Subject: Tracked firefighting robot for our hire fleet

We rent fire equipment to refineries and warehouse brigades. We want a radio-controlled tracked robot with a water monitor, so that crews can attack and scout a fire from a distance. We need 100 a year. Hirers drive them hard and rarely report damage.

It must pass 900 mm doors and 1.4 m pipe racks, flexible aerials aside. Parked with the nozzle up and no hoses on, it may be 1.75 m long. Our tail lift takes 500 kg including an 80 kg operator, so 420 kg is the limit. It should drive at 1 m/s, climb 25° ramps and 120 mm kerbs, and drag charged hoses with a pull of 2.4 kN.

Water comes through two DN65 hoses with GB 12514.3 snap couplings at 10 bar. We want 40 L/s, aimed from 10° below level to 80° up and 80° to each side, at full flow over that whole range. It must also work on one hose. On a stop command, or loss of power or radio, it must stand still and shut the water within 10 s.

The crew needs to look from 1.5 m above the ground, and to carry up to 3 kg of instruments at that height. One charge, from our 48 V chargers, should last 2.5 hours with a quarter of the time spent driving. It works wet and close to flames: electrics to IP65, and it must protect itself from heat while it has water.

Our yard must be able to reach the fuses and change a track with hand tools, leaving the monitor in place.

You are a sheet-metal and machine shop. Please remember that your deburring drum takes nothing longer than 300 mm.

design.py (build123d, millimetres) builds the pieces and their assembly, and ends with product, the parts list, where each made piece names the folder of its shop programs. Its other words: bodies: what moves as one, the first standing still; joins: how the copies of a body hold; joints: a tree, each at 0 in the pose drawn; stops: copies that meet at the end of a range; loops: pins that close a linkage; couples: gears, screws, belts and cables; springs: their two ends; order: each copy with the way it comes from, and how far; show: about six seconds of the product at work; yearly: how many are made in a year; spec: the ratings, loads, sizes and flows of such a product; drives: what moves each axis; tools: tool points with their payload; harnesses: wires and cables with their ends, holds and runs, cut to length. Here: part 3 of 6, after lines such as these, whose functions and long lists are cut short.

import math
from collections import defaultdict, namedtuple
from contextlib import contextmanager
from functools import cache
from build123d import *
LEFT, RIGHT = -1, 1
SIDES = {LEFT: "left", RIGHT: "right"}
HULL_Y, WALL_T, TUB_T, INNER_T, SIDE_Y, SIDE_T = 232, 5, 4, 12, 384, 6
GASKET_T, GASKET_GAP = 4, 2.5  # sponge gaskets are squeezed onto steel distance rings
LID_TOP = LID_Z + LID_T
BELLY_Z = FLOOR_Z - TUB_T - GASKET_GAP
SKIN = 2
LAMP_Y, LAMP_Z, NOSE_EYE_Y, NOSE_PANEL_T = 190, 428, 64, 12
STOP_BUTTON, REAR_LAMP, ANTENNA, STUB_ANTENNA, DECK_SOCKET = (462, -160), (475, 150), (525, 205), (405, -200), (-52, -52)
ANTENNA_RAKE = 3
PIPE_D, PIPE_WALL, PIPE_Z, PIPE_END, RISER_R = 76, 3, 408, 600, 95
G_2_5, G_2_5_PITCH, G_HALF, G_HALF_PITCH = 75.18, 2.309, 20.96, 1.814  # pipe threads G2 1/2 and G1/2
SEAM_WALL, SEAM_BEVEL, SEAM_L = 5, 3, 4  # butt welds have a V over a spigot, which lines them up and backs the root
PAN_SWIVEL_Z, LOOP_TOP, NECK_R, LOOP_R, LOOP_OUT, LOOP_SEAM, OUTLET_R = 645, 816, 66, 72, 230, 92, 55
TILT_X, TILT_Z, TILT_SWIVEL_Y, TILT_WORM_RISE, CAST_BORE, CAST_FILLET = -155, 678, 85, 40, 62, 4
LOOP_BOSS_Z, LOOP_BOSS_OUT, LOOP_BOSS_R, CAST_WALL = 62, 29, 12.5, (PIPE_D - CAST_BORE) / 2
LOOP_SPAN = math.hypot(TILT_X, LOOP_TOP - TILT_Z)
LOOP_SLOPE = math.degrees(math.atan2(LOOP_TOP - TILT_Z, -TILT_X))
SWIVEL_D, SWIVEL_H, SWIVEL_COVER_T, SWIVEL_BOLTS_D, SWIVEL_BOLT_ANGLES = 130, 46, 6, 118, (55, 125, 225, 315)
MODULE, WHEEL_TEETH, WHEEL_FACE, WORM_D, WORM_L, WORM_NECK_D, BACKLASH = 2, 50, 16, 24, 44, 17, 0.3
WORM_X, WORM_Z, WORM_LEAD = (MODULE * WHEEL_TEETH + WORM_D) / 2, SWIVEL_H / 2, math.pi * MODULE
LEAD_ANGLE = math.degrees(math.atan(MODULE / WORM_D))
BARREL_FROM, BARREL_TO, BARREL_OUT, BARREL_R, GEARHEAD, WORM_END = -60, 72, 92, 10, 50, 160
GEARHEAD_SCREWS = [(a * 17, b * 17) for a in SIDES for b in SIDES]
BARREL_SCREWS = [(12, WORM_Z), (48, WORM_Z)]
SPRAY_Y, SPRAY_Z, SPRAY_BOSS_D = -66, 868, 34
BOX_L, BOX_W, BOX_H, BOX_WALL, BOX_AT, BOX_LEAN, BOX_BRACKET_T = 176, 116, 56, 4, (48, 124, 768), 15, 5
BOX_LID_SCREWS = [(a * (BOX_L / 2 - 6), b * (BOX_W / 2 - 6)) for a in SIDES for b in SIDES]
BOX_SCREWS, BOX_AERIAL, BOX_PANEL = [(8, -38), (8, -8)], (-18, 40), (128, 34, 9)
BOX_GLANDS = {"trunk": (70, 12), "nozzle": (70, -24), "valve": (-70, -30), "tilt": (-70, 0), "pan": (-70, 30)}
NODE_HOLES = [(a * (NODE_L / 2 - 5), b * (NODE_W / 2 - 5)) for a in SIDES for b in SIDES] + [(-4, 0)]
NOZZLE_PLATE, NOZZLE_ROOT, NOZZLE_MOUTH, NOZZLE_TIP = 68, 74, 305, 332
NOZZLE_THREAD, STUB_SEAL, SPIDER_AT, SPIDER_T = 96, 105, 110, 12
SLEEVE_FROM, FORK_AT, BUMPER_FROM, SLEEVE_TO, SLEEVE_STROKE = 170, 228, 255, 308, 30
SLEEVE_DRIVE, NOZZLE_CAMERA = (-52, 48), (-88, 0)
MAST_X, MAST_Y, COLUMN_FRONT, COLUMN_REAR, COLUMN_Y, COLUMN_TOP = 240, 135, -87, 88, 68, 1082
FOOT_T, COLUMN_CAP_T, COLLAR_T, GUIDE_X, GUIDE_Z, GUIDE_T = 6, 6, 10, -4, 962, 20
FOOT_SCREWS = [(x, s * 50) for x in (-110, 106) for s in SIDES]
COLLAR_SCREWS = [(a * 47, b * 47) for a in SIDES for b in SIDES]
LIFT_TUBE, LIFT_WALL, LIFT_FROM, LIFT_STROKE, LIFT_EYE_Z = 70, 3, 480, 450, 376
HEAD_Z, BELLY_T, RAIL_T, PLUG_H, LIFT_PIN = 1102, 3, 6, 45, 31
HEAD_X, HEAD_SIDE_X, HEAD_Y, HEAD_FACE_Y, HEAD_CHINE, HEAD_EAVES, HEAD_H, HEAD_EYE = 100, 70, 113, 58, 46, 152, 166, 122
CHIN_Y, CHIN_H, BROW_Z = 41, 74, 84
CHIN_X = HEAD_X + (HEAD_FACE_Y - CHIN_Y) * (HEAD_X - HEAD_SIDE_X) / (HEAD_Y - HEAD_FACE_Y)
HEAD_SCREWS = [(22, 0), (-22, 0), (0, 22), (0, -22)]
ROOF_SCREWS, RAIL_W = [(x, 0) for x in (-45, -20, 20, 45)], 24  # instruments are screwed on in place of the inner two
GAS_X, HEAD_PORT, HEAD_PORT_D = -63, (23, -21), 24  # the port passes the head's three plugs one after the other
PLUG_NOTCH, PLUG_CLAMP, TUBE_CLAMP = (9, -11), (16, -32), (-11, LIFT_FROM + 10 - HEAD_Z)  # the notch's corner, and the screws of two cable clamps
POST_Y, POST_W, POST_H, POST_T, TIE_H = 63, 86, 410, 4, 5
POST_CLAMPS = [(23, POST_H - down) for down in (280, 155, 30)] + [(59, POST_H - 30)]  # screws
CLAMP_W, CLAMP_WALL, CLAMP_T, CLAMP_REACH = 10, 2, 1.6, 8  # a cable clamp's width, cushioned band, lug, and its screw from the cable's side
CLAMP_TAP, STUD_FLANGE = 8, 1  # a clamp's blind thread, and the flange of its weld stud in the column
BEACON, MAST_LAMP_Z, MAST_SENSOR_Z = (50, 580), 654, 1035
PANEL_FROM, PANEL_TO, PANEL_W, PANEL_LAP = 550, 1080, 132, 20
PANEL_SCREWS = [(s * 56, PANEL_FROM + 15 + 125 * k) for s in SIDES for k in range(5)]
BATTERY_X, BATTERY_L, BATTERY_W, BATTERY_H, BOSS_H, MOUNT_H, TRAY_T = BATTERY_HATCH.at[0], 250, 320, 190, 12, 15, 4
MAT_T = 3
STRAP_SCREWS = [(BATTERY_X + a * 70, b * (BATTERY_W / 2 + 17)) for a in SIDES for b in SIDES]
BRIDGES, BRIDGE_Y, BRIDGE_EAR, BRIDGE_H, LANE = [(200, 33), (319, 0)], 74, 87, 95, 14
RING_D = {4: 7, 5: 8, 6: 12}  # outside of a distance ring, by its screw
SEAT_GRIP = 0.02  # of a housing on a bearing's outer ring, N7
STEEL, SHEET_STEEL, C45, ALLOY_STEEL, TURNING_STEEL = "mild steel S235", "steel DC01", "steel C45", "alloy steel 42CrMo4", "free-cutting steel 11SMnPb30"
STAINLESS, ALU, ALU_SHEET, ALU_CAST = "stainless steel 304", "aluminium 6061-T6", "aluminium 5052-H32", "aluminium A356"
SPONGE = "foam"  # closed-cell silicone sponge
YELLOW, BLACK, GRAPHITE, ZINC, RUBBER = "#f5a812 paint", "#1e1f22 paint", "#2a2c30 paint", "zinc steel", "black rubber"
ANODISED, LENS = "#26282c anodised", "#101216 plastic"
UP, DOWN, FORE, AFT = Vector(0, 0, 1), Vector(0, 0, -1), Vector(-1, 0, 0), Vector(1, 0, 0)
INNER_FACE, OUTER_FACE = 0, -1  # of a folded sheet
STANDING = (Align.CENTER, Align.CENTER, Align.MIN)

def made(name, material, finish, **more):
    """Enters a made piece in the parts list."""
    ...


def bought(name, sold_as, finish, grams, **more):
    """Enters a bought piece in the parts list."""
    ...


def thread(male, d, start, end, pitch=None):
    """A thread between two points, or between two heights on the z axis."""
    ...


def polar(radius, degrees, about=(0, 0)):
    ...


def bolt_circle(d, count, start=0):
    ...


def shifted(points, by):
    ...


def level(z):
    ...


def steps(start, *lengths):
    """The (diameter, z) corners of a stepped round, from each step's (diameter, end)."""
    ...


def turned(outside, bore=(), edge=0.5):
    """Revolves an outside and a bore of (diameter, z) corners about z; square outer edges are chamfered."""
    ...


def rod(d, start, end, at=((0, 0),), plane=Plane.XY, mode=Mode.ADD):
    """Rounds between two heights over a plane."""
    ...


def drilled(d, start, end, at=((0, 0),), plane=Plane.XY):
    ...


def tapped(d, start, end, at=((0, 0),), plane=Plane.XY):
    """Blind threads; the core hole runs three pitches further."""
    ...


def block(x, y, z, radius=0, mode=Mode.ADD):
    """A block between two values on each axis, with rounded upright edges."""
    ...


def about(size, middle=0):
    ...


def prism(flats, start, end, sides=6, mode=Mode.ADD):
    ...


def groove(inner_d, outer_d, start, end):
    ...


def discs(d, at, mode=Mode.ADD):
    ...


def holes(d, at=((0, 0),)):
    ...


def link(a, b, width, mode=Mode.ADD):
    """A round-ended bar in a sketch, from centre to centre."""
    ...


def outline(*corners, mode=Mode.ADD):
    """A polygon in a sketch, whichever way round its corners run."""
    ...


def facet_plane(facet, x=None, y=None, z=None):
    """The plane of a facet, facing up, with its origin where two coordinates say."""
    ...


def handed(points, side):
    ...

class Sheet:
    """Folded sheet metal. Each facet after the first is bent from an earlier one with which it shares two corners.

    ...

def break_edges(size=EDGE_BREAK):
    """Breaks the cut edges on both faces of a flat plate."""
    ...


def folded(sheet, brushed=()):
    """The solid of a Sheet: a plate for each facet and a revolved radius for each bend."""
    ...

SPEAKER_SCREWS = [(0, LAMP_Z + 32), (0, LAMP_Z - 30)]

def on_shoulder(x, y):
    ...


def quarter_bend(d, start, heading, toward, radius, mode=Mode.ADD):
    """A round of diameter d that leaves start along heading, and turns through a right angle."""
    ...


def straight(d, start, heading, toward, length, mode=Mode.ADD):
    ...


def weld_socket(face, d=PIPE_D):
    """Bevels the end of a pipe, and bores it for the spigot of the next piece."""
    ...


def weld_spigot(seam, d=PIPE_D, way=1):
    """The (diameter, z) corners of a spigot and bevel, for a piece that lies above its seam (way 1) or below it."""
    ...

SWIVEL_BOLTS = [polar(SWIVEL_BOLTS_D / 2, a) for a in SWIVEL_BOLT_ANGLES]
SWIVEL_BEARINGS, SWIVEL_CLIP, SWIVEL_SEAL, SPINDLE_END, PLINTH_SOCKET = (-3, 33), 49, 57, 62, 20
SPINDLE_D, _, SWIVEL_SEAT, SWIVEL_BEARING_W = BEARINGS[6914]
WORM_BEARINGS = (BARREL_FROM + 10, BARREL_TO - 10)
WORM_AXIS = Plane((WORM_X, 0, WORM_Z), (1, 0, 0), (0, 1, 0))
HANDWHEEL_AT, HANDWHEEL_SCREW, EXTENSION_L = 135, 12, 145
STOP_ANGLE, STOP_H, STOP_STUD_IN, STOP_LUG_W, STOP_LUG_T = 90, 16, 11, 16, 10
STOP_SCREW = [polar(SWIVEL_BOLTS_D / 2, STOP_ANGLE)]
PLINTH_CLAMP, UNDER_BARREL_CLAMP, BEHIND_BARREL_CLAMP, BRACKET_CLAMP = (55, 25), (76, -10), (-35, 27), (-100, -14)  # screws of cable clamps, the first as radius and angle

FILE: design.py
def housing_plan():
    with BuildSketch(mode=Mode.PRIVATE) as plan:
        Circle(SWIVEL_D / 2)
        outline((WORM_X - 24, BARREL_FROM), (BARREL_OUT, BARREL_FROM), (BARREL_OUT, BARREL_TO), (WORM_X - 24, BARREL_TO))
        outline((0, BARREL_FROM), (WORM_X, BARREL_FROM), (WORM_X, 0), (0, 0))
        fillet([v for v in plan.vertices() if Vector(v).length < SWIVEL_D / 2 + 1], 9)
    return plan.sketch


@made("Gear housing", ALU, YELLOW, threads=[thread(False, 36, (WORM_X, BARREL_FROM, WORM_Z), (WORM_X, BARREL_FROM + 8, WORM_Z), 1.5)])
def make_gear_housing():
    with BuildPart() as part:
        extrude(housing_plan(), SWIVEL_H)
        fillet(part.edges().filter_by(Axis.Y).group_by(Axis.X)[-1], BARREL_R)
        drilled(107, 0, SWIVEL_BEARINGS[1] - 0.5)
        drilled(SWIVEL_SEAT - SEAT_GRIP, 0, SWIVEL_H)
        drilled(5.5, 0, SWIVEL_H, SWIVEL_BOLTS)
        drilled(32 - SEAT_GRIP, BARREL_FROM, BARREL_TO, plane=WORM_AXIS)
        drilled(34.5, BARREL_FROM, BARREL_FROM + 11, plane=WORM_AXIS)
        drilled(36, BARREL_FROM, BARREL_FROM + 8, plane=WORM_AXIS)
        tapped(4, BARREL_TO, BARREL_TO - 11, GEARHEAD_SCREWS, WORM_AXIS)
        tapped(5, BARREL_OUT, BARREL_OUT - 9, BARREL_SCREWS, Plane.YZ)
        tapped(4, BARREL_OUT, BARREL_OUT - CLAMP_TAP, [BEHIND_BARREL_CLAMP], Plane.YZ)
        tapped(4, 0, CLAMP_TAP, [UNDER_BARREL_CLAMP])
        tapped(6, 0, STOP_STUD_IN + 2, STOP_SCREW)
    return part.part


@made("Worm plug", ALU, YELLOW, threads=[thread(True, 36, 2.5, 7, 1.5)])
def make_worm_plug():
    with BuildPart() as part:
        turned(steps(-10, (42, 0), (36, 7), (31, 9.9)))
        groove(33.6, 37, 0, 2.5)
        drilled(24, 6, 10)
        for s in SIDES:
            block(about(10, s * 23), about(42), (-10, -3), mode=Mode.SUBTRACT)
    return part.part


@bought("Worm wheel", "throated worm wheel, module 2, 50 teeth, one start, phosphor bronze, bored 70 with keyway", "bronze", 560, material="phosphor bronze")
def make_worm_wheel():
    """Its teeth wrap round the worm and bear along a line: 220 MPa at 60 N m."""
    pitch_r = MODULE * WHEEL_TEETH / 2
    base_r, hob = pitch_r * math.cos(math.radians(20)), Axis((WORM_X + 3, 0, 0), (0, 1, 0))

    def involute(r):
        return math.sqrt((r / base_r) ** 2 - 1) - math.acos(base_r / r)

    half = (WORM_LEAD / 2 + BACKLASH) / (2 * pitch_r) - involute(pitch_r)
    flanks = [[polar(r, s * math.degrees(half + involute(r))) for r in (pitch_r + k * MODULE for k in (-1.22, -0.25, 1))] for s in SIDES]
    with BuildPart() as gap:
        with BuildSketch():
            with BuildLine():
                for flank, k in zip(flanks, (0, -1)):
                    ThreePointArc(*flank)
                    Line(flanks[0][k], flanks[1][k])
            make_face()
        revolve(axis=hob)
    with BuildPart() as part:
        rod(2 * pitch_r + 3 * MODULE, *about(WHEEL_FACE, WORM_Z))
        with Locations((0, 0, WORM_Z)):
            Torus(hob.position.X, hob.position.X - pitch_r - MODULE + 0.1, mode=Mode.SUBTRACT)
            with PolarLocations(0, WHEEL_TEETH):
                add(gap.part, rotation=(-LEAD_ANGLE, 0, 0), mode=Mode.SUBTRACT)
        rod(79, SWIVEL_BEARINGS[0] + SWIVEL_BEARING_W, SWIVEL_BEARINGS[1])
        drilled(SPINDLE_D + 0.04, 0, SWIVEL_H)
        block((0, 37.2), about(8), (0, SWIVEL_H), mode=Mode.SUBTRACT)
    return part.part


def worm_blank():
    """Both ends of the threaded length are bevelled at 45 degrees to below the root, so that the thread runs out blunt."""
    tip_d = WORM_D + 2 * MODULE
    full_depth = about(WORM_L - (tip_d - WORM_NECK_D))
    with BuildPart() as part:
        turned([*steps(WORM_BEARINGS[0] + 0.5, (12.01, WORM_BEARINGS[0] + 10), (WORM_NECK_D, -WORM_L / 2)), *((tip_d, z) for z in full_depth),
                *steps(WORM_L / 2, (WORM_NECK_D, WORM_BEARINGS[1]), (12.01, WORM_END))])
    return part.part


@made("Worm", ALLOY_STEEL, "steel")
def make_worm():
    """One start at a lead angle under 5 degrees: it holds the aim without a brake."""
    root, beyond, slope = WORM_D / 2 - 1.25 * MODULE, WORM_D / 2 + MODULE + 0.5, math.tan(math.radians(20))
    with BuildPart() as turn:
        with BuildLine() as path:
            Helix(WORM_LEAD, WORM_LEAD, WORM_D / 2)
        with BuildSketch(Plane.XZ):
            outline(*((r, s * (WORM_LEAD / 4 + (r - WORM_D / 2) * slope)) for r, s in ((root, -1), (beyond, -1), (beyond, 1), (root, 1))))
        sweep(path=path.line, is_frenet=True)
    with BuildPart() as part:
        add(worm_blank())
        for k in range(-4, 4):
            with Locations((0, 0, k * WORM_LEAD)):
                add(turn.part, mode=Mode.SUBTRACT)
        block((5, 7), about(12), (BARREL_TO + 3, WORM_END), mode=Mode.SUBTRACT)
    return part.part


AIM_MOTOR = "hollow-shaft gear motor 24 V 60 W 150 rpm 3 N m with encoder and suppression capacitors, IP65"
AIM_MOTOR_L = 158


@bought("Aim motor", AIM_MOTOR, BLACK, 1100)
def make_aim_motor():
    can = Plane((0, 0, GEARHEAD / 2), (0, 1, 0), FORE)
    with BuildPart() as part:
        block(about(GEARHEAD), about(SWIVEL_H), (0, GEARHEAD), 4)
        rod(38, 24, 40, plane=can)
        rod(48, 40, AIM_MOTOR_L, plane=can)
        fillet(part.edges().sort_by(Axis.X)[0], 5)
        drilled(20.1, 0, GEARHEAD)
        drilled(26, 0, 2)
        drilled(4.5, 0, GEARHEAD, GEARHEAD_SCREWS)
    return part.part


@bought("Aim motor output", AIM_MOTOR, "steel", 90)
def make_aim_motor_output():
    with BuildPart() as part:
        with BuildSketch(level(4)):
            Circle(10)
            holes(12.04)
            with Locations((6.52, 0)):
                Rectangle(3, 8)
        extrude(amount=GEARHEAD - 2)
    return part.part


@bought("Handwheel", "dished three-spoke handwheel 110, bore 12, aluminium", BLACK, 190, material=ALU_CAST,
        threads=[thread(False, 5, (13, 0, HANDWHEEL_SCREW), (6, 0, HANDWHEEL_SCREW))])
def make_handwheel():
    with BuildPart() as part:
        turned(steps(0, (26, 36)), edge=1)
        turned([(104, 38), (110, 42), (110, 49), (104, 53)], [(90, 38), (84, 42), (84, 49), (90, 53)])
        for angle in (60, 180, 300):
            spoke = Vector(*polar(48, angle), 47) - Vector(*polar(8, angle), 26)
            rod(9, 0, spoke.length, plane=Plane((*polar(8, angle), 26), z_dir=spoke))
        drilled(12.04, 0, WORM_END - HANDWHEEL_AT)
        drilled(5, 0, 13, [(0, HANDWHEEL_SCREW)], Plane.YZ)
    return part.part


@made("Handwheel extension", TURNING_STEEL, BLACK)
def make_handwheel_extension():
    socket = WORM_END - HANDWHEEL_AT
    with BuildPart() as part:
        turned(steps(0, (24, 50), (12, EXTENSION_L + socket)))
        drilled(12.1, 0, socket)
        drilled(5, 0, 12, [(0, HANDWHEEL_SCREW)], Plane.YZ)
        block((5, 7), about(12), (EXTENSION_L, EXTENSION_L + socket), mode=Mode.SUBTRACT)
    return part.part


STEADY_FOOT, STEADY_AT = polar(LOOP_SPAN, LOOP_SLOPE + 90 - TILT_WORM_RISE)
STEADY_T, STEADY_BORE = 10, 25


@made("Steady lug", ALU_SHEET, YELLOW)
def make_steady_lug():
    """Stands on the loop, and carries the far end of the tilt handwheel's shaft."""
    foot = STEADY_FOOT + PIPE_D / 2 - WORM_X
    with BuildPart() as part:
        with BuildSketch():
            Circle(18)
            outline((foot, -20), (0, -18), (0, 18), (foot, 10))
            holes(STEADY_BORE)
        extrude(amount=STEADY_T)
    return part.part


@made("Steady bush", "acetal (POM)", "black plastic")
def make_steady_bush():
    with BuildPart() as part:
        turned(steps(-3, (30, 0), (STEADY_BORE + 0.08, STEADY_T)), steps(-3, (12.5, STEADY_T)))
    return part.part


CAST_FLANGE = [(SWIVEL_D, 0), (SWIVEL_D, 12), (92, 14), (86, 17), (84, 21), (PIPE_D - 1, 26)]
NECK_H = LOOP_TOP - PAN_SWIVEL_Z - SWIVEL_H
LOOP_REACH = LOOP_OUT - TILT_SWIVEL_Y - SWIVEL_H
LOOP_END = LOOP_SEAM - TILT_SWIVEL_Y - SWIVEL_H
NECK_BOLTS = [(-y, x) for x, y in SWIVEL_BOLTS]
LOOP_BOLTS = [polar(SWIVEL_BOLTS_D / 2, a - 90 - LOOP_SLOPE + TILT_WORM_RISE) for a in SWIVEL_BOLT_ANGLES]
SEAL_BORE, SEAL_SLEEVE_D, SEAL_FROM, SEAL_DEPTH = 70.1, 74, 6.5, SPINDLE_END - SWIVEL_H + 1
FLANGE_BORES = [(SWIVEL_SEAT, SWIVEL_CLIP - SWIVEL_H + 0.1), (88, SEAL_FROM), (SEAL_SLEEVE_D, SEAL_DEPTH)]  # the first, H7, centres on the upper bearing
SPRAY_BOSS, PAD_Z = SPRAY_Z - PAN_SWIVEL_Z - SWIVEL_H, 10.5
NECK_PADS = [Plane(Vector(x, y, PAD_Z + 3) - out * 5, UP.cross(out), out) for x, y in NECK_BOLTS for out in [FORE if x < 0 else Vector(0, math.copysign(1, y))]]
NECK_SEAM, LOOP_MOUTH = Plane((LOOP_SEAM, 0, NECK_H), DOWN, AFT), Plane((LOOP_SPAN, 0, LOOP_END), FORE, DOWN)
OUTLET_ENDS = [Plane((0, 0, 0), AFT, DOWN), Plane((OUTLET_R, 0, OUTLET_R), DOWN, AFT)]


@made("Seal sleeve", ALU, ANODISED)
def make_seal_sleeve():
    """The hard-anodised face on which a swivel's O-ring runs; pressed in with retaining compound."""
    with BuildPart() as part:
        turned([(SEAL_SLEEVE_D + 0.08, SEAL_FROM), (SEAL_SLEEVE_D + 0.08, SEAL_DEPTH - 0.5), (SEAL_SLEEVE_D - 0.92, SEAL_DEPTH)],
               [(SEAL_BORE + 1.4, SEAL_FROM), (SEAL_BORE, SEAL_FROM + 2), (SEAL_BORE, SEAL_DEPTH)], edge=0)
    return part.part


@made("Seam ring", ALU, "aluminium")
def make_seam_ring():
    """Lines up neck and loop, and backs their weld."""
    ends = about(2 * SEAM_L - 0.2)
    with BuildPart() as part:
        turned(steps(ends[0], (PIPE_D - 2 * SEAM_WALL - 0.3, ends[1])), steps(ends[0], (CAST_BORE - 2, ends[1])))
    return part.part


def neck_way(d, past=0, mode=Mode.ADD):
    """Up from the pan swivel's flange, and over toward +x."""
    straight(d, (0, 0, -past), UP, AFT, NECK_H - NECK_R + past, mode)
    quarter_bend(d, (0, 0, NECK_H - NECK_R), UP, AFT, NECK_R, mode)
    straight(d, (NECK_R, 0, NECK_H), AFT, DOWN, LOOP_SEAM - NECK_R + past, mode)


def neck_outside():
    neck_way(PIPE_D)
    turned(CAST_FLANGE, edge=0)
    rod(SPRAY_BOSS_D, NECK_H, SPRAY_BOSS, [(-SPRAY_Y, 0)])
    fillet(edges(Select.NEW), CAST_FILLET)


@made("Neck elbow", ALU_CAST, YELLOW)
def make_neck_elbow():
    with BuildPart() as part:
        neck_outside()
        neck_way(CAST_BORE, mode=Mode.SUBTRACT)
        for d, depth in FLANGE_BORES:
            drilled(d, 0, depth)
        weld_socket(NECK_SEAM)
        with BuildSketch(*NECK_PADS):
            SlotCenterToCenter(10, 6)
        extrude(amount=30, mode=Mode.SUBTRACT)
        drilled(5.5, 0, PAD_Z, NECK_BOLTS)
        drilled(G_HALF, NECK_H, SPRAY_BOSS, [(-SPRAY_Y, 0)])
    return part.part


def loop_way(d, past=0, mode=Mode.ADD):
    """Out from the tilt swivel's flange, along +x, and back to the seam with the neck."""
    straight(d, (0, 0, -past), UP, AFT, LOOP_REACH - LOOP_R + past, mode)
    quarter_bend(d, (0, 0, LOOP_REACH - LOOP_R), UP, AFT, LOOP_R, mode)
    straight(d, (LOOP_R, 0, LOOP_REACH), AFT, DOWN, LOOP_SPAN - 2 * LOOP_R, mode)
    quarter_bend(d, (LOOP_SPAN - LOOP_R, 0, LOOP_REACH), AFT, DOWN, LOOP_R, mode)
    straight(d, (LOOP_SPAN, 0, LOOP_REACH - LOOP_R), DOWN, FORE, LOOP_REACH - LOOP_R - LOOP_END + past, mode)


LOOP_BOSS = Plane((0, 0, LOOP_BOSS_Z), z_dir=FORE)


def loop_outside():
    loop_way(PIPE_D)
    turned(CAST_FLANGE, edge=0)
    with Locations(LOOP_BOSS):
        Cone(15, 12, LOOP_BOSS_OUT + 1, align=STANDING)
        with Locations((0, 0, LOOP_BOSS_OUT)):
            Sphere(LOOP_BOSS_R)


def loop_room(past=0, mode=Mode.ADD):
    """The waterway; a flared nose on its core hollows the boss to the pipe's wall, so that both freeze together."""
    loop_way(CAST_BORE, past, mode)
    crown = LOOP_BOSS_OUT + LOOP_BOSS_R - CAST_WALL
    with BuildPart(mode=Mode.PRIVATE) as nose:
        Cone(18, 4, crown, align=STANDING)
        fillet(nose.edges().sort_by(Axis.Z)[-1], 3)
    with Locations(LOOP_BOSS):
        add(nose.part, mode=mode)


@made("Loop", ALU_CAST, YELLOW)
def make_loop():
    with BuildPart() as part:
        loop_outside()
        loop_room(mode=Mode.SUBTRACT)
        for d, depth in FLANGE_BORES:
            drilled(d, 0, depth)
        weld_socket(LOOP_MOUTH)
        drilled(5, 0, 15, LOOP_BOLTS)
    return part.part


def outlet_way(d, past=0, mode=Mode.ADD):
    quarter_bend(d, (0, 0, 0), UP, AFT, OUTLET_R, mode)
    if past:
        straight(d, (0, 0, -past), UP, AFT, past, mode)
        straight(d, (OUTLET_R, 0, OUTLET_R), AFT, DOWN, past, mode)


@made("Outlet elbow", ALU_CAST, YELLOW)
def make_outlet_elbow():
    with BuildPart() as part:
        outlet_way(PIPE_D)
        outlet_way(CAST_BORE, mode=Mode.SUBTRACT)
        for face in OUTLET_ENDS:
            weld_socket(face)
    return part.part


@made("Nozzle stub", ALU, YELLOW, threads=[thread(True, G_2_5, NOZZLE_PLATE + 4, NOZZLE_THREAD - 0.2, G_2_5_PITCH)])
def make_nozzle_stub():
    foot = weld_spigot(OUTLET_R)
    with BuildPart() as part:
        turned([*foot, (PIPE_D, NOZZLE_PLATE - 6), *steps(NOZZLE_PLATE - 6, (86, NOZZLE_PLATE), (G_2_5, NOZZLE_THREAD - 0.2), (70, SPIDER_AT - 0.4))],
               steps(foot[0][1], (58, SPIDER_AT - 0.4)), edge=1)
        groove(66.1, 71, *about(3.4, STUB_SEAL))
    return part.part


SLEEVE_DRIVE_SCREWS, CAMERA_SCREWS = [(-8, -8), (8, 8)], [(0, -16), (0, 16)]

@made("Nozzle bracket", ALU_SHEET, BLACK)
def make_nozzle_bracket():
    """Clamped under the barrel; carries the camera and the sleeve's actuator."""
    with BuildPart() as part:
        with BuildSketch():
            Circle(47)
            link((0, 0), SLEEVE_DRIVE, 38)
            link((0, 0), NOZZLE_CAMERA, 50)
            holes(G_2_5 + 0.4)
            holes(4.5, shifted(SLEEVE_DRIVE_SCREWS, SLEEVE_DRIVE) + shifted(CAMERA_SCREWS, NOZZLE_CAMERA))
            holes(4, [BRACKET_CLAMP])
        extrude(amount=NOZZLE_ROOT - NOZZLE_PLATE)
    return part.part


SLEEVE_SEAL, STEM_FROM, BAFFLE_FROM, BAFFLE_SPANNER = NOZZLE_MOUTH - 20, SPIDER_AT + SPIDER_T, NOZZLE_MOUTH - 9, bolt_circle(40, 2)


@made("Nozzle barrel", ALU, ANODISED, threads=[thread(False, G_2_5, NOZZLE_ROOT, NOZZLE_THREAD, G_2_5_PITCH)])
def make_nozzle_barrel():
    with BuildPart() as part:
        turned(steps(NOZZLE_ROOT, (92, 112), (85, SLEEVE_FROM), (79.9, NOZZLE_MOUTH)),
               [*steps(NOZZLE_ROOT, (G_2_5, NOZZLE_THREAD + 4), (SEAL_BORE, STEM_FROM), (60, NOZZLE_MOUTH - 4)), (70, NOZZLE_MOUTH)], edge=1)
        groove(75.7, 81, *about(3.4, SLEEVE_SEAL))
    return part.part


@made("Nozzle spider", STAINLESS, "stainless steel", threads=[thread(False, 10, 0, SPIDER_T)])
def make_nozzle_spider():
    with BuildPart() as part:
        with BuildSketch():
            Circle(34.8)
            holes(57)
            Circle(10)
            with PolarLocations(18, 4):
                Rectangle(24, 6)
            holes(10)
        extrude(amount=SPIDER_T)
    return part.part


@made("Baffle stem", "stainless steel 303", "stainless steel",
      threads=[thread(True, 10, SPIDER_AT - 2, STEM_FROM - 2), thread(True, 10, BAFFLE_FROM + 2, BAFFLE_FROM + 18)])
def make_baffle_stem():
    """Both ends go in with thread lock."""
    with BuildPart() as part:
        turned(steps(SPIDER_AT - 2, (10, BAFFLE_FROM + 18)), edge=0.8)
        groove(7.7, 11, STEM_FROM - 2, BAFFLE_FROM + 2)
        prism(14, STEM_FROM, BAFFLE_FROM)
    return part.part


@made("Baffle", ALU, ANODISED, threads=[thread(False, 10, BAFFLE_FROM, BAFFLE_FROM + 20)])
def make_baffle():
    """A cone of 120 degrees. It leaves 1020 mm2 at the barrel's mouth and 1400 in the sleeve: 40 L/s with 1 MPa at the inlet."""
    with BuildPart() as part:
        turned([(20, BAFFLE_FROM), (68, BAFFLE_FROM + 14), (68, NOZZLE_TIP)], edge=2)
        tapped(10, BAFFLE_FROM, BAFFLE_FROM + 20)
        drilled(5, NOZZLE_TIP - 6, NOZZLE_TIP, BAFFLE_SPANNER)
    return part.part


@made("Nozzle sleeve", ALU, ANODISED)
def make_nozzle_sleeve():
    """Drawn back, it lets the water fan out; pushed over the baffle, it gathers a jet."""
    with BuildPart() as part:
        turned(steps(SLEEVE_FROM, (93, 212), (102, BUMPER_FROM), (110, SLEEVE_TO)), steps(SLEEVE_FROM, (80.05, SLEEVE_TO)), edge=1)
        groove(92, 103, FORK_AT - 0.15, FORK_AT + 5.15)
    return part.part


BUMPER_BORES = [(110.1, SLEEVE_TO), (93, SLEEVE_TO + 3)]


@made("Nozzle bumper", "rubber EPDM", "#2b2c30 rubber")
def make_nozzle_bumper():
    with BuildPart() as part:
        rod(123, BUMPER_FROM, SLEEVE_TO + 3)
        with BuildSketch(level(BUMPER_FROM)):
            with PolarLocations(62, 14):
                RectangleRounded(8, 15, 2)
        extrude(amount=38)
        with BuildSketch(level(SLEEVE_TO + 3)):
            with PolarLocations(53, 28):
                Rectangle(12, 5)
        extrude(amount=5)
        for d, top in BUMPER_BORES:
            drilled(d, BUMPER_FROM, top)
    return part.part


@made("Sleeve fork", STAINLESS, BLACK)
def make_sleeve_fork():
    reach = math.hypot(*SLEEVE_DRIVE)
    with BuildPart() as part:
        with BuildSketch() as plan:
            outline((30, -28), (52, -28), (reach + 11, -8), (reach + 11, 8), (52, 28), (30, 28))
            holes(92.6)
            fillet(plan.vertices(), 2)
            holes(6.6, [(reach, 0)])
        extrude(amount=5)
    return part.part


SLEEVE_ACTUATOR = "in-line linear actuator 24 V 15 W 400 N 6 mm/s, stroke 30, IP65, self-locking, with potentiometer and end switches"


@bought("Sleeve actuator", SLEEVE_ACTUATOR, BLACK, 330, threads=[thread(False, 4, (*p, 0), (*p, 8)) for p in SLEEVE_DRIVE_SCREWS])
def make_sleeve_actuator():
    with BuildPart() as part:
        turned(steps(0, (34, 60), (28, 135)), edge=1)
        drilled(16.1, 70, 80 + SLEEVE_STROKE)
        drilled(12.1, 70, 135)
        drilled(4, 0, 8, SLEEVE_DRIVE_SCREWS)
    return part.part


@bought("Sleeve actuator rod", SLEEVE_ACTUATOR, "stainless steel", 60, threads=[thread(False, 6, FORK_AT - NOZZLE_ROOT, FORK_AT - NOZZLE_ROOT - 13)])
def make_sleeve_actuator_rod():
    end = FORK_AT - NOZZLE_ROOT
    with BuildPart() as part:
        turned(steps(70, (16, 80), (12, end)))
        drilled(6, end - 13, end)
    return part.part


SPRAY_VALVE, VALVE_H, STALK_L = "solenoid valve G1/2 24 V 8 W 16 bar with strainer, stainless, IP65", 58, 22


@bought("Spray valve", SPRAY_VALVE, "stainless steel", 420, material=STAINLESS,
        threads=[thread(True, G_HALF, 0, -12, G_HALF_PITCH), thread(False, G_HALF, VALVE_H, VALVE_H - 14, G_HALF_PITCH)])
def make_spray_valve():
    with BuildPart() as part:
        rod(G_HALF, -12, 0)
        prism(27, 0, VALVE_H)
        rod(38, -16, 22, [(0, 28)], Plane.YZ)
        rod(14, 22, 66, [(0, 28)], Plane.YZ)
        rod(20, 66, 72, [(0, 28)], Plane.YZ)
        drilled(12, -12, VALVE_H)
        drilled(G_HALF, VALVE_H - 14, VALVE_H)
    return part.part


@bought("Valve coil", SPRAY_VALVE, "black plastic", 140)
def make_valve_coil():
    with BuildPart() as part:
        turned(steps(0, (40, 44)), steps(0, (14, 44)), edge=2)
    return part.part


@made("Spray stalk", "stainless steel 303", "stainless steel",
      threads=[thread(True, G_HALF, -3, -13, G_HALF_PITCH), thread(True, G_HALF, STALK_L + 3, STALK_L + 13, G_HALF_PITCH)])
def make_spray_stalk():
    with BuildPart() as part:
        turned(steps(-13, (G_HALF, STALK_L + 13)), edge=1)
        groove(18, 22, -3, STALK_L + 3)
        prism(22, 0, STALK_L)
        drilled(12, -13, STALK_L + 13)
    return part.part


SPRAY_CAP_Z, SPRAY_NECK_D, SPRAY_CONE = 76, 30, 4
SPRAY_CAP_D, SPRAY_TOP, SPRAY_BORE_L, SPRAY_DROOP, SPRAY_INSERT_L, SPRAY_SEAT = 54, 100, 90, 10, 8, 1.5
SPRAY_JETS = [Plane((*polar(SPRAY_CAP_D / 2, 60 * k), SPRAY_CAP_Z + 7), z_dir=(*polar(1, 60 * k), -math.tan(math.radians(SPRAY_DROOP)))) for k in range(6)]
SPRAY_JETS += [level(SPRAY_TOP)]  # sunk in the cap


@made("Spray head", ALU, ANODISED, threads=[thread(False, G_HALF, 0, 15, G_HALF_PITCH)])
def make_spray_head():
    """Seven overlapping cones make an umbrella of spray over the whole robot, 0.9 L/s in all; the branch's threads are made up with sealant."""
    with BuildPart() as part:
        turned([*steps(0, (32, 10), (38, 60), (SPRAY_NECK_D, SPRAY_CAP_Z - SPRAY_CONE)),
                (SPRAY_NECK_D + 2 * SPRAY_CONE, SPRAY_CAP_Z), *steps(SPRAY_CAP_Z, (SPRAY_CAP_D, SPRAY_TOP))], edge=1)
        for z in (24, 40):
            groove(35, 39, z, z + 3)
        drilled(G_HALF, 0, 15)
        drilled(19.2, 0, SPRAY_BORE_L)
        with Locations((0, 0, SPRAY_BORE_L)):
            Cone(9.6, 0, 3.5, align=STANDING, mode=Mode.SUBTRACT)
        for plane in SPRAY_JETS:
            with Locations(plane.offset(-SPRAY_SEAT)):
                Cone(4, 7, 3, align=STANDING, mode=Mode.SUBTRACT)
            drilled(8, -SPRAY_INSERT_L - 4, 2, plane=plane)
            drilled(7, -21, 0, plane=plane)
    return part.part


@bought("Spray insert", "full-cone swirl nozzle insert M8 x 1, 120 degrees, 8 L/min at 10 bar, stainless", "blackened steel", 2, material=STAINLESS,
        threads=[thread(True, 8, -2, -SPRAY_INSERT_L, 1)])
def make_spray_insert():
    with BuildPart() as part:
        turned([*steps(-SPRAY_INSERT_L, (8, -1)), (9.6, -0.2), (9.6, 0)], [(5, -SPRAY_INSERT_L), (5, -4), (2.2, -2.5), (2.2, -1), (5.6, 0)])
        block(about(10), about(1), (-0.8, 0), mode=Mode.SUBTRACT)
    return part.part


BOX_FRAME = Pos(BOX_AT) * Rot(0, BOX_LEAN, 0)


def box_bracket_sheet():
    """From the back of the pan housing up to the junction box, in the pan link's frame."""
    back, floor = BARREL_OUT + BOX_BRACKET_T, Plane(BOX_FRAME)
    knee = (back - BOX_AT[0]) / math.cos(math.radians(BOX_LEAN))
    shelf = [tuple(floor.from_local_coords(p)) for p in ((knee, -54), (knee, 8), (-8, 8), (-8, -54))]
    web = [shelf[0], shelf[1], (back, shelf[1][1], 725), (back, 66, PAN_SWIVEL_Z + 6),
           (back, 0, PAN_SWIVEL_Z + 6), (back, 0, PAN_SWIVEL_Z + 42), (back, shelf[0][1], 730)]
    with BuildPart() as cuts:
        rod(5.5, back - 1, back + 1, shifted(BARREL_SCREWS, (0, PAN_SWIVEL_Z)), Plane.YZ)
        rod(5, -1, 1, BOX_SCREWS, floor)
    return Sheet([web, shelf], BOX_BRACKET_T, FORE, cuts.part)


@made("Box bracket", STEEL, BLACK)
def make_box_bracket():
    return folded(box_bracket_sheet())


@made("Junction box", ALU, ANODISED)
def make_junction_box():
    with BuildPart() as part:
        block(about(BOX_L), about(BOX_W), (0, BOX_H), 6)
        with BuildSketch(level(BOX_WALL)) as room:
            Rectangle(BOX_L - 2 * BOX_WALL, BOX_W - 2 * BOX_WALL)
            chamfer(room.vertices(), 15)
            fillet(room.vertices(), 9)
        extrude(amount=BOX_H, mode=Mode.SUBTRACT)
        tapped(4, BOX_H, BOX_H - 11, BOX_LID_SCREWS)
        drilled(16, 0, BOX_WALL, BOX_GLANDS.values())
        drilled(5.5, 0, BOX_WALL, BOX_SCREWS)
        drilled(3, 0, BOX_WALL, NODE_HOLES)
        drilled(12.5, -BOX_L / 2, BOX_WALL - BOX_L / 2, [BOX_AERIAL], Plane.YZ)
        with BuildSketch(Plane.XZ.offset(-BOX_W / 2)):
            with Locations((0, BOX_H / 2)):
                RectangleRounded(*BOX_PANEL)
        extrude(amount=1, mode=Mode.SUBTRACT)
    return part.part


def box_plan(hole):
    RectangleRounded(BOX_L, BOX_W, 6)
    holes(hole, BOX_LID_SCREWS)


@made("Box gasket", SPONGE, RUBBER)
def make_box_gasket():
    with BuildPart() as part:
        with BuildSketch():
            box_plan(RING_D[4] + 0.2)
            RectangleRounded(BOX_L - 2 * BOX_WALL - 2, BOX_W - 2 * BOX_WALL - 2, 24, mode=Mode.SUBTRACT)
        extrude(amount=GASKET_T)
    return part.part


@made("Box lid", ALU_SHEET, GRAPHITE)
def make_box_lid():
    with BuildPart() as part:
        with BuildSketch():
            box_plan(4.5)
        extrude(amount=BOX_WALL)
    return part.part


# ---------------------------------------------------------------- Mast

COLUMN_Z = LID_TOP + FOOT_T
CHAMFER_TOP, CHAMFER_FOOT, CHAMFER_RUN = 40, 12, 1.3  # the front corners: cut off across, at top and foot, and lengthwise for each millimetre of that


def column_corner(side):
    """The four corners of a tapering front corner: two on the front face, then two on the side."""
    ends = ((CHAMFER_FOOT, COLUMN_Z), (CHAMFER_TOP, COLUMN_TOP))
    return handed([(COLUMN_FRONT, COLUMN_Y - cut, z) for cut, z in ends] + [(COLUMN_FRONT + CHAMFER_RUN * cut, COLUMN_Y, z) for cut, z in ends[::-1]], side)


COLUMN_EDGE = [(COLUMN_REAR, COLUMN_Y, COLUMN_Z), (COLUMN_REAR, COLUMN_Y, COLUMN_TOP)]


def panel_plan(inset):
    with Locations((0, (PANEL_FROM + PANEL_TO) / 2)):
        RectangleRounded(PANEL_W - 2 * inset, PANEL_TO - PANEL_FROM - 2 * inset, 3 + inset / 4)


def column_cuts():
    with BuildPart() as cuts:
        with BuildSketch(Plane.YZ.offset(COLUMN_FRONT)):
            discs(22.4, [(0, MAST_LAMP_Z)])
            with Locations(*[(0, COLUMN_TOP - 10 - 10 * k) for k in range(3)]):
                SlotOverall(28, 5)
        extrude(amount=1, both=True)
        with BuildSketch(Plane.XZ):
            discs(6.6, [(GUIDE_X, GUIDE_Z)])
            with Locations(*[(38, COLUMN_TOP - 18 - 12 * k) for k in range(5)]):
                SlotOverall(44, 6)
        extrude(amount=COLUMN_Y + 1, both=True)
        rod(22.4, 0, COLUMN_Y + 1, [BEACON], Plane.XZ)
        with BuildSketch(Plane.YZ.offset(COLUMN_REAR)):
            panel_plan(PANEL_LAP)
            discs(4, PANEL_SCREWS)
        extrude(amount=1, both=True)
    return cuts.part


def column_side(side):
    return handed(COLUMN_EDGE, side) + column_corner(side)[2:]


def column_front_sheet():
    """The front with its two corners, and the left side."""
    return Sheet([column_corner(LEFT)[:2] + column_corner(RIGHT)[1::-1], column_corner(LEFT), column_corner(RIGHT), column_side(LEFT)], SKIN, FORE, column_cuts())


@made("Column front", SHEET_STEEL, YELLOW)
def make_column_front():
    return folded(column_front_sheet(), brushed=[OUTER_FACE])


def column_back_sheet():
    return Sheet([COLUMN_EDGE + handed(COLUMN_EDGE, LEFT)[::-1], column_side(RIGHT)], SKIN, AFT, column_cuts())


@made("Column back", SHEET_STEEL, YELLOW)
def make_column_back():
    return folded(column_back_sheet(), brushed=[OUTER_FACE])


@made("Column cover", SHEET_STEEL, YELLOW)
def make_column_cover():
    """Closes the window through which lamp, beacon and heat sensor are plugged in."""
    with BuildPart() as part:
        with BuildSketch():
            panel_plan(0)
            holes(4.5, PANEL_SCREWS)
            holes(22.4, [(0, MAST_SENSOR_Z)])
        extrude(amount=SKIN)
        break_edges()
    return part.part


def column_plan(cut, grown, mode=Mode.ADD):
    half = [(COLUMN_FRONT - grown, COLUMN_Y - cut + grown / 2), (COLUMN_FRONT + CHAMFER_RUN * cut - grown / 2, COLUMN_Y + grown), (COLUMN_REAR + grown, COLUMN_Y + grown)]
    outline(*half, *((x, -y) for x, y in half[::-1]), mode=mode)


@made("Column foot", STEEL, YELLOW)
def make_column_foot():
    with BuildPart() as part:
        with BuildSketch() as plan:
            with Locations((-2, 0)):
                Rectangle(244, 2 * COLUMN_Y + 16)
            column_plan(CHAMFER_FOOT, 0, Mode.SUBTRACT)
            fillet(plan.vertices(), 4)
            holes(9, FOOT_SCREWS)
            link((-30, 0), (-30, 2 * COLUMN_Y), 8, Mode.SUBTRACT)  # lets out what the vents let in
        extrude(amount=FOOT_T)
    return part.part


@made("Column cap", STEEL, YELLOW)
def make_column_cap():
    with BuildPart() as part:
        with BuildSketch() as plan:
            column_plan(CHAMFER_TOP, SKIN)
            fillet(plan.vertices(), 6)
            RectangleRounded(LIFT_TUBE + 4, LIFT_TUBE + 4, 4, mode=Mode.SUBTRACT)
            holes(5, COLLAR_SCREWS)
        extrude(amount=COLUMN_CAP_T)
    return part.part


@made("Upper guide", "acetal (POM)", "black plastic")
def make_upper_guide():
    with BuildPart() as part:
        block(about(110), about(110), (0, COLLAR_T), 8)
        block(about(LIFT_TUBE + 0.5), about(LIFT_TUBE + 0.5), (0, COLLAR_T), 4, Mode.SUBTRACT)
        drilled(RING_D[5] + 0.5, 0, COLLAR_T, COLLAR_SCREWS)
    return part.part


@made("Lower guide", "acetal (POM)", "black plastic")
def make_lower_guide():
    with BuildPart() as part:
        with BuildSketch(level(-GUIDE_T / 2)) as plan:
            half = [(-47, 42), (GUIDE_X - 20, COLUMN_Y), (GUIDE_X + 20, COLUMN_Y), (47, 42)]
            outline(*half, *((x, -y) for x, y in half[::-1]))
            fillet(plan.vertices(), 6)
        extrude(amount=GUIDE_T)
        block(about(LIFT_TUBE + 0.5), about(LIFT_TUBE + 0.5), about(GUIDE_T), 4, Mode.SUBTRACT)
        for s in SIDES:
            tapped(6, s * COLUMN_Y, s * (COLUMN_Y - 16), [(GUIDE_X, 0)], Plane.XZ)
    return part.part


@made("Lift tube", "aluminium 6063-T6", ANODISED)
def make_lift_tube():
    with BuildPart() as part:
        block(about(LIFT_TUBE), about(LIFT_TUBE), (LIFT_FROM - HEAD_Z, 0), 4)
        block(about(LIFT_TUBE - 2 * LIFT_WALL), about(LIFT_TUBE - 2 * LIFT_WALL), (LIFT_FROM - HEAD_Z, 0), 1, Mode.SUBTRACT)
        drilled(10, *about(LIFT_TUBE), [(0, -LIFT_PIN)], Plane.XZ)
        drilled(4.5, 0, LIFT_TUBE, [TUBE_CLAMP], Plane.YZ)
    return part.part


@made("Lift plug", ALU, "aluminium")
def make_lift_plug():
    """The head's cable is laid into its open corner and clamped there, before the plug goes into the tube."""
    size = LIFT_TUBE - 2 * LIFT_WALL - 0.4
    with BuildPart() as part:
        block(about(size), about(size), (-PLUG_H, 0), 3)
        drilled(22.2, -PLUG_H, 0)
        block((PLUG_NOTCH[0], size), (-size, PLUG_NOTCH[1]), (-PLUG_H, 0), mode=Mode.SUBTRACT)
        tapped(4, -PLUG_NOTCH[1], -PLUG_NOTCH[1] - CLAMP_TAP, [PLUG_CLAMP], Plane.XZ)
        drilled(10, *about(size), [(0, -LIFT_PIN)], Plane.XZ)
        tapped(6, 0, -12, HEAD_SCREWS)
    return part.part


@made("Lift lug", STEEL, BLACK)
def make_lift_lug():
    eye = LIFT_EYE_Z - LID_TOP
    with BuildPart() as part:
        with BuildSketch() as plan:
            outline((-22, 0), (22, 0), (12, eye + 12), (-12, eye + 12))
            fillet(plan.vertices().group_by(Axis.Y)[-1], 8)
            holes(8.4, [(0, eye)])
        extrude(amount=6)
    return part.part


LIFT_ACTUATOR = "linear actuator 24 V 50 W 500 N 20 mm/s, stroke 450, IP65, self-locking, with multi-turn potentiometer and end switches"
LIFT_ROD_END = HEAD_Z - LIFT_PIN - LIFT_EYE_Z


@bought("Lift actuator", LIFT_ACTUATOR, "aluminium", 2100)
def make_lift_actuator():
    with BuildPart() as part:
        block(about(22), about(19.8), (-11, 16))
        block((-84, 22), about(44), (16, 56), 20)
        rod(42, 56, 150, [(-62, 0)])
        rod(36, 56, LIFT_ROD_END - 30)
        drilled(28.1, 130, 160 + LIFT_STROKE)
        drilled(22.1, 130, LIFT_ROD_END)
        drilled(8.1, -10, 10, plane=Plane.XZ)
    return part.part


@bought("Lift actuator rod", LIFT_ACTUATOR, "stainless steel", 600)
def make_lift_actuator_rod():
    with BuildPart() as part:
        turned(steps(130, (28, 160), (22, LIFT_ROD_END + 12)))
        drilled(10.1, -11, 11, [(0, LIFT_ROD_END)], Plane.XZ)
    return part.part


def head_wing(side):
    """From the chin's edge up round the face, along the side, and back under the slots."""
    return handed([(-CHIN_X, CHIN_Y, BELLY_T), (-CHIN_X, CHIN_Y, CHIN_H), (-HEAD_X, HEAD_FACE_Y, BROW_Z), (-HEAD_X, HEAD_FACE_Y, HEAD_H),
                   (-HEAD_SIDE_X, HEAD_Y, HEAD_EAVES), (-HEAD_SIDE_X, HEAD_Y, HEAD_CHINE), (-HEAD_X, HEAD_FACE_Y, BELLY_T)], side)


def between_wings(k):
    edge = head_wing(RIGHT)[k:k + 2]
    return edge + handed(edge, LEFT)[::-1]


def head_shell_sheet():
    """One chin with its two slotted wings, and one side; the second copy is turned half round."""
    wall = head_wing(RIGHT)[4:6] + [(HEAD_SIDE_X, HEAD_Y, HEAD_CHINE), (HEAD_SIDE_X, HEAD_Y, HEAD_EAVES)]
    with BuildPart() as cuts:
        with BuildSketch(Plane.YZ):
            for s in SIDES:
                for k in range(7):
                    y = s * (CHIN_Y + 9 + 6.5 * k)
                    link((y, 16 + 3 * k), (y, CHIN_H - 6), 3)
        extrude(amount=-CHIN_X - 1)
    return Sheet([between_wings(0), head_wing(LEFT), head_wing(RIGHT), wall], SKIN, FORE, cuts.part)


def head_face_sheet():
    """The camera's face, and the step from it out to the chin."""
    with BuildPart() as cuts:
        rod(50.4, -CHIN_X, 0, [(0, HEAD_EYE)], Plane.YZ)
    return Sheet([between_wings(2), between_wings(1)], SKIN, FORE, cuts.part)


@made("Head face", SHEET_STEEL, YELLOW)
def make_head_face():
    return folded(head_face_sheet())


@made("Head shell", SHEET_STEEL, YELLOW)
def make_head_shell():
    return folded(head_shell_sheet())


def head_pan(middle_z, edge_z, grown):
    """A flat middle with a slanted flange on each side."""
    x, side_x = HEAD_X + grown, HEAD_SIDE_X + grown
    flange = [(-x, HEAD_FACE_Y, middle_z), (x, HEAD_FACE_Y, middle_z), (side_x, HEAD_Y + grown, edge_z), (-side_x, HEAD_Y + grown, edge_z)]
    return [flange[:2] + handed(flange, LEFT)[1::-1], flange, handed(flange, LEFT)]


GAS_SCREWS = [(GAS_X, s * 24) for s in SIDES]


def head_belly_sheet():
    with BuildPart() as cuts:
        rod(6.6, 0, 5, HEAD_SCREWS)
        rod(4.5, 0, 5, GAS_SCREWS)
        rod(HEAD_PORT_D, 0, 5, [HEAD_PORT])
    middle, *flanges = head_pan(BELLY_T, HEAD_CHINE, 0)
    rear, front = ([(s * CHIN_X, s * y, BELLY_T) for y in (CHIN_Y, -CHIN_Y)] for s in (1, -1))
    return Sheet([middle[:2] + rear + middle[2:] + front, *flanges], BELLY_T, DOWN, cuts.part)


@made("Head belly", STEEL, BLACK)
def make_head_belly():
    return folded(head_belly_sheet())


ROOF_FACETS = head_pan(HEAD_H + 1, HEAD_EAVES + 0.5, SKIN)
EAVES = [Plane(Rot(Z=turn) * facet_plane(ROOF_FACETS[1], x=0, y=HEAD_Y + 0.2).location * Pos(0, -RAIL_W / 2)) for turn in (0, 180)]


def head_roof_sheet():
    with BuildPart() as cuts:
        for plane in EAVES:
            rod(5.5, -1, 1, ROOF_SCREWS, plane)
    return Sheet(ROOF_FACETS, SKIN, UP, cuts.part)


@made("Head roof", SHEET_STEEL, YELLOW)
def make_head_roof():
    return folded(head_roof_sheet())


@made("Roof rail", STEEL, YELLOW)
def make_roof_rail():
    with BuildPart() as part:
        block(about(2 * HEAD_SIDE_X - 10), about(RAIL_W), (0, RAIL_T), 2)
        drilled(5, 0, RAIL_T, ROOF_SCREWS)
    return part.part


# ---------------------------------------------------------------- Electric parts; a panel part's z = 0 is the panel's outer face

def panel_thread(d, length):
    return [thread(True, d, 0, -length, 1.5)]


def lens_body(bezel, lens, d, depth):
    """A round unit with a threaded barrel, a bezel and a sunk face."""
    turned([*steps(-depth, (d, 0), (bezel, 3)), (bezel - 5, 6)])
    drilled(lens, 3, 6)


@bought("Headlamp", "sealed LED lamp 24 V 10 W, M50 barrel", "#e8ebe6 plastic", 160, threads=panel_thread(50, 20))
def make_headlamp():
    with BuildPart() as part:
        lens_body(68, 56, 50, 34)
        rod(13, 3, 5, [(0, 0), *bolt_circle(36, 6)])
    return part.part


@bought("Head camera", "sealed day and thermal camera 12 V 3 W, M50 barrel", "aluminium", 240, inside=LENS, threads=panel_thread(50, 20))
def make_head_camera():
    with BuildPart() as part:
        lens_body(62, 40, 50, 50)
        drilled(22, -4, 3)
    return part.part


@bought("Nose camera", "sealed camera 12 V 2 W, M30 barrel", "#55585e paint", 90, inside=LENS, threads=panel_thread(30, 30))
def make_nose_camera():
    with BuildPart() as part:
        lens_body(44, 28, 30, 44)
        drilled(14, -2, 3)
    return part.part


@bought("Range sensor", "ultrasonic range sensor 12 V 0.5 W, M30 barrel", "white plastic", 80, threads=panel_thread(30, 30))
def make_range_sensor():
    with BuildPart() as part:
        lens_body(44, 30, 30, 44)
    return part.part


@bought("Heat sensor", "infrared temperature sensor 12 V 0.3 W, M22 barrel", "aluminium", 50, threads=panel_thread(22, 14))
def make_heat_sensor():
    with BuildPart() as part:
        lens_body(30, 14, 22, 22)
    return part.part


@bought("Loudspeaker", "waterproof loudspeaker with microphone and amplifier 12 V 5 W", "black plastic", 120)
def make_loudspeaker():
    with BuildPart() as part:
        block(about(72), about(44), (0, 26), 8)
        block(about(14), (-36, 38), (0, 3), 4)
        drilled(4.5, 0, 3, shifted(SPEAKER_SCREWS, (0, -LAMP_Z)))
    return part.part


@bought("Nozzle camera", "sealed box camera 12 V 2 W", GRAPHITE, 210, threads=[thread(False, 4, (*p, 0), (*p, 8)) for p in CAMERA_SCREWS])
def make_nozzle_camera():
    with BuildPart() as part:
        block(about(50), about(50), (0, 50), 6)
        rod(44, 50, 56)
        drilled(32, 51, 56)
        drilled(4, 0, 8, CAMERA_SCREWS)
    return part.part


@bought("Gas detector", "six-gas detector (O2, CO2, CO, H2S, CH4, NH3) 12 V 3 W with CAN", "#8d949b paint", 380,
        threads=[thread(False, 4, (*p, 0), (*p, 8)) for p in GAS_SCREWS])
def make_gas_detector():
    with BuildPart() as part:
        block(about(62, GAS_X), about(68), (0, 44), 5)
        rod(16, 44, 56, [(GAS_X + a * 13, y) for a in SIDES for y in (-21, 0, 21)])
        drilled(4, 0, 8, GAS_SCREWS)
    return part.part


def domed(d, height, collar):
    """A 22 mm panel unit with a rounded cap."""
    with BuildPart() as part:
        turned(steps(-24, (22, 0), (collar, 4), (d, height)), edge=0)
        fillet(part.edges().sort_by(Axis.Z)[-1], min(0.45 * d, height - 5))
    return part.part


@bought("Beacon", "LED dome beacon with buzzer 24 V 2 W, M22", "#ffb3b0 plastic", 60, threads=panel_thread(22, 14))
def make_beacon():
    return domed(46, 28, 48)


@bought("Warning lamp", "red LED warning lamp 24 V 0.5 W, M22", "#c8202a plastic", 25, threads=panel_thread(22, 14))
def make_warning_lamp():
    return domed(28, 22, 30)


@bought("Power button", "lit start button 22 mm, IP67, 24 V 2 A", "#c8202a plastic", 30, threads=panel_thread(22, 14))
def make_power_button():
    return domed(26, 14, 30)


@bought("Stop button", "latching emergency stop button 22 mm, IP67, 24 V 6 A", "#c8202a plastic", 60, threads=panel_thread(22, 14))
def make_stop_button():
    with BuildPart() as part:
        turned(steps(-30, (22, 0), (30, 8), (18, 16), (38, 30)), edge=0)
        fillet(part.edges().sort_by(Axis.Z)[-1], 9)
    return part.part


@bought("Main switch", "rotary battery switch 60 V 150 A, IP67, M22 neck", "black plastic", 190, threads=[thread(True, 22, -TUB_T, 10, 1.5)])
def make_main_switch():
    with BuildPart() as part:
        block(about(56), about(56), (-TUB_T - 40, -TUB_T), 8)
        rod(22, -TUB_T, 10)
        block(about(19), about(7), (10, 26), 2)
    return part.part


@bought("Charging socket", "capped charging socket 60 V 20 A, IP67, M22", "aluminium", 60, threads=panel_thread(22, 14))
def make_charging_socket():
    with BuildPart() as part:
        turned(steps(-24, (22, 0), (32, 4), (28, 20)), edge=1)
    return part.part


def whip(at, length, coils):
    """A whip on a ball base, set nearly upright on the sloping shoulder; coils are heights of its loading coils."""
    shoulder = on_shoulder(*at)
    upright = Plane((0, 0, 12), z_dir=shoulder.to_local_coords(shoulder.origin + UP.rotate(Axis.Y, ANTENNA_RAKE)))
    turned([*steps(-14, (16, 0), (30, 4)), (16, 10)], edge=0)
    with Locations(upright.origin):
        Sphere(9.5)
    for d, start, end in [(13, 0, 70), (8, 70, 92), (3, 92, length), (5, length, length + 8)] + [(9, z - 16, z + 16) for z in coils]:
        rod(d, start, end, plane=upright)


@bought("Data antenna", "whip antenna 915 MHz on a bulkhead ball base M16", "stainless steel", 140, threads=panel_thread(16, 14))
def make_data_antenna():
    with BuildPart() as part:
        whip((ANTENNA[0], -ANTENNA[1]), 560, (180, 370))
    return part.part


@bought("Video antenna", "whip antenna 580 MHz on a bulkhead ball base M16", "stainless steel", 170, threads=panel_thread(16, 14))
def make_video_antenna():
    with BuildPart() as part:
        whip(ANTENNA, 965, (470,))
    return part.part


@bought("Stub antenna", "stub antenna 2.4 GHz, bulkhead M12", "black plastic", 30, threads=panel_thread(12, 12))
def make_stub_antenna():
    with BuildPart() as part:
        turned([*steps(-12, (12, 0), (28, 3)), (9, 8), *steps(18, (8, 19), (2.5, 80))], edge=0)
    return part.part


@bought("Monitor antenna", "elbow stub antenna 433 MHz, sealed bulkhead M12, with U.FL lead", "black plastic", 20, threads=panel_thread(12, 9))
def make_monitor_antenna():
    """For the monitor's own hand transmitter."""
    with BuildPart() as part:
        turned(steps(-9, (12, 0), (17, 3), (11, 19)))
        with Locations(Plane((0, 0, 12), z_dir=UP.rotate(Axis.Y, 90 - BOX_LEAN))):
            Cone(4.5, 3.5, 62, align=STANDING)
    return part.part


@cache
def make_gland(cable):
    """Cable gland M16 x 1.5, tightened on its cable."""
    with BuildPart() as part:
        turned([*steps(-8, (16, 6), (20, 18)), (14, 23)], edge=0)
        prism(19, 0, 4)
        drilled(cable, -8, 23)
    return part.part


BULKHEAD_BACK, BULKHEAD_MOUTH = -10, 14


@cache
def make_bulkhead_socket(d=16):
    with BuildPart() as part:
        turned(steps(BULKHEAD_BACK, (d - 4, -8), (d, 2), (d - 2, BULKHEAD_MOUTH)))
        prism(d + 3, 0, 4)
    return part.part


BATTERY_PORT = Plane((BATTERY_L / 2, -92, BATTERY_H - 25), (0, 1, 0), AFT)
PLUG_W, PLUG_T, PLUG_IN, PLUG_OUT, HANDLE_OUT = 54, 25, 22, 55, 124


def plug_detent(mode):
    """The noses of the plug's sprung contacts, which snap over those of the socket."""
    rod(2.4, -18, 18, [(PLUG_T / 2 - 0.7, 4 - PLUG_IN)], Plane.YZ if mode == Mode.ADD else Plane(BATTERY_PORT.location * Plane.YZ.location), mode)


@bought("Battery", "LiFePO4 battery 48 V 60 Ah in a steel case, with main fuse 100 A, protection board (BMS), thermistor and SBX175 socket", "#2f5f9e paint", 30000)
def make_battery():
    with BuildPart() as part:
        block(about(BATTERY_L), about(BATTERY_W), (0, BATTERY_H), 8)
        with BuildSketch(BATTERY_PORT):
            RectangleRounded(PLUG_W, PLUG_T, 3)
        extrude(amount=-PLUG_IN, mode=Mode.SUBTRACT)
        plug_detent(Mode.SUBTRACT)
    return part.part


@bought("Battery plug", "battery plug SBX175 with two auxiliary Powerpole contacts and a pull handle", "#2f5f9e plastic", 150, material="polycarbonate")
def make_battery_plug():
    """The auxiliary contacts take the charging lead, so one pull from the service hatch frees the battery."""
    with BuildPart() as part:
        block(about(PLUG_W), about(PLUG_T), (-PLUG_IN, PLUG_OUT), 3)
        block(about(PLUG_W), (PLUG_T / 2 - 4, PLUG_T / 2 - 2), (-PLUG_IN, 0), mode=Mode.SUBTRACT)
        plug_detent(Mode.ADD)
        block(about(20), (-PLUG_T / 2 - 10, 0), (0, PLUG_OUT), 2)
        with BuildSketch(Plane.XZ.offset(1 - PLUG_T / 2)):
            for width, start, end, mode in ((PLUG_W + 16, 10, HANDLE_OUT, Mode.ADD), (PLUG_W, PLUG_OUT + 15, HANDLE_OUT - 12, Mode.SUBTRACT)):
                with Locations((0, (start + end) / 2)):
                    RectangleRounded(width, end - start, 10, mode=mode)
        extrude(amount=-9)
    return part.part


@made("Battery mat", "rubber EPDM", RUBBER)
def make_battery_mat():
    with BuildPart() as part:
        block(about(BATTERY_L), about(BATTERY_W), (0, MAT_T), 8)
    return part.part


@made("Battery pad", SPONGE, RUBBER)
def make_battery_pad():
    with BuildPart() as part:
        block(about(40), about(40), (0, GASKET_T), 4)
    return part.part


@made("Battery stop", STEEL, BLACK)
def make_battery_stop():
    with BuildPart() as part:
        with BuildSketch() as plan:
            Rectangle(200, 25, align=(Align.CENTER, Align.MIN))
            fillet(plan.vertices().group_by(Axis.Y)[-1], 6)
        extrude(amount=TUB_T)
    return part.part


BATTERY_Z, BRIDGE_SLOTS = BELLY_Z + MAT_T, [(k + 0.5) * LANE for k in range(-5, 5)]


def hat_sheet(width, half, height, foot, screw_y, d, slots=()):
    """A strip folded to a top, two legs and two feet with a hole each; slots in the top take cable ties."""
    profile, x = [(-half - foot, 0), (-half, 0), (-half, height), (half, height), (half, 0), (half + foot, 0)], width / 2
    facets = [[(-x, a, b), (x, a, b), (x, c, e), (-x, c, e)] for (a, b), (c, e) in zip(profile, profile[1:])]
    with BuildPart() as cuts:
        rod(d, -1, 1, [(0, s * screw_y) for s in SIDES])
        for y in slots:
            block(about(7), about(4, y), about(2, height), 1)
    return Sheet([facets[k] for k in (2, 1, 3, 0, 4)], SKIN, UP, cuts.part)


def cable_bridge_sheet():
    return hat_sheet(15, BRIDGE_Y, BRIDGE_H, 20, BRIDGE_EAR, 4.5, BRIDGE_SLOTS)


@made("Cable bridge", SHEET_STEEL, ZINC)
def make_cable_bridge():
    return folded(cable_bridge_sheet())


@made("Bridge pad", "rubber EPDM", RUBBER)
def make_bridge_pad():
    """Keeps the cables off the bridge's cut edges."""
    with BuildPart() as part:
        block(about(21), about(2 * BRIDGE_Y - 4), (0, MAT_T), 3)
        for y in BRIDGE_SLOTS:
            block(about(7), about(4, y), (0, MAT_T), 1, Mode.SUBTRACT)
    return part.part


@made("Cable post", STEEL, BLACK)
def make_cable_post():
    """Stands inside the column, and carries the fixed end of the head's hanging cable."""
    with BuildPart() as part:
        with BuildSketch() as plan:
            outline((0, 0), (POST_W, 0), (POST_W, POST_H), (0, POST_H))
            fillet(plan.vertices().group_by(Axis.Y)[-1], 8)
            holes(4, POST_CLAMPS)
        extrude(amount=POST_T)
        break_edges()
    return part.part


@bought("Tie mount", "self-adhesive cable tie mount 16 x 16", "black plastic", 1, material="PA6")
def make_tie_mount():
    with BuildPart() as part:
        block(about(16), about(16), (0, 1.5), 2)
        block(about(10), about(5), (0, TIE_H))
        block(about(5), about(6), (1.5, TIE_H - 1.5), mode=Mode.SUBTRACT)
    return part.part


@cache
def make_cable_clamp(d):
    """Its screw stands on the origin; the cable runs along x, beside it toward +y."""
    middle = (d / 2 + CLAMP_REACH, d / 2 + CLAMP_WALL)
    with BuildPart() as part:
        block(about(CLAMP_W), (-CLAMP_W / 2, middle[0] + 2), (0, CLAMP_T), 2)
        rod(d + 2 * CLAMP_WALL - 0.2, *about(CLAMP_W), [middle], Plane.YZ)
        drilled(d, *about(CLAMP_W), [middle], Plane.YZ)
        drilled(4.3, 0, CLAMP_T)
    return part.part


@bought("Weld stud M4x10", "capacitor-discharge weld stud ISO 13918 PT M4 x 10", "steel", 1, material=STEEL, threads=[thread(True, 4, 2, 10)])
def make_weld_stud():
    with BuildPart() as part:
        turned(steps(0, (5.5, STUD_FLANGE), (4, 10)))
    return part.part


def battery_strap_sheet():
    return hat_sheet(40, BATTERY_W / 2 + 3, MAT_T + BATTERY_H + GASKET_GAP - BOSS_H, 24, STRAP_SCREWS[1][1], 7)


@made("Battery strap", SHEET_STEEL, ZINC)
def make_battery_strap():
    return folded(battery_strap_sheet(), brushed=[INNER_FACE, OUTER_FACE])
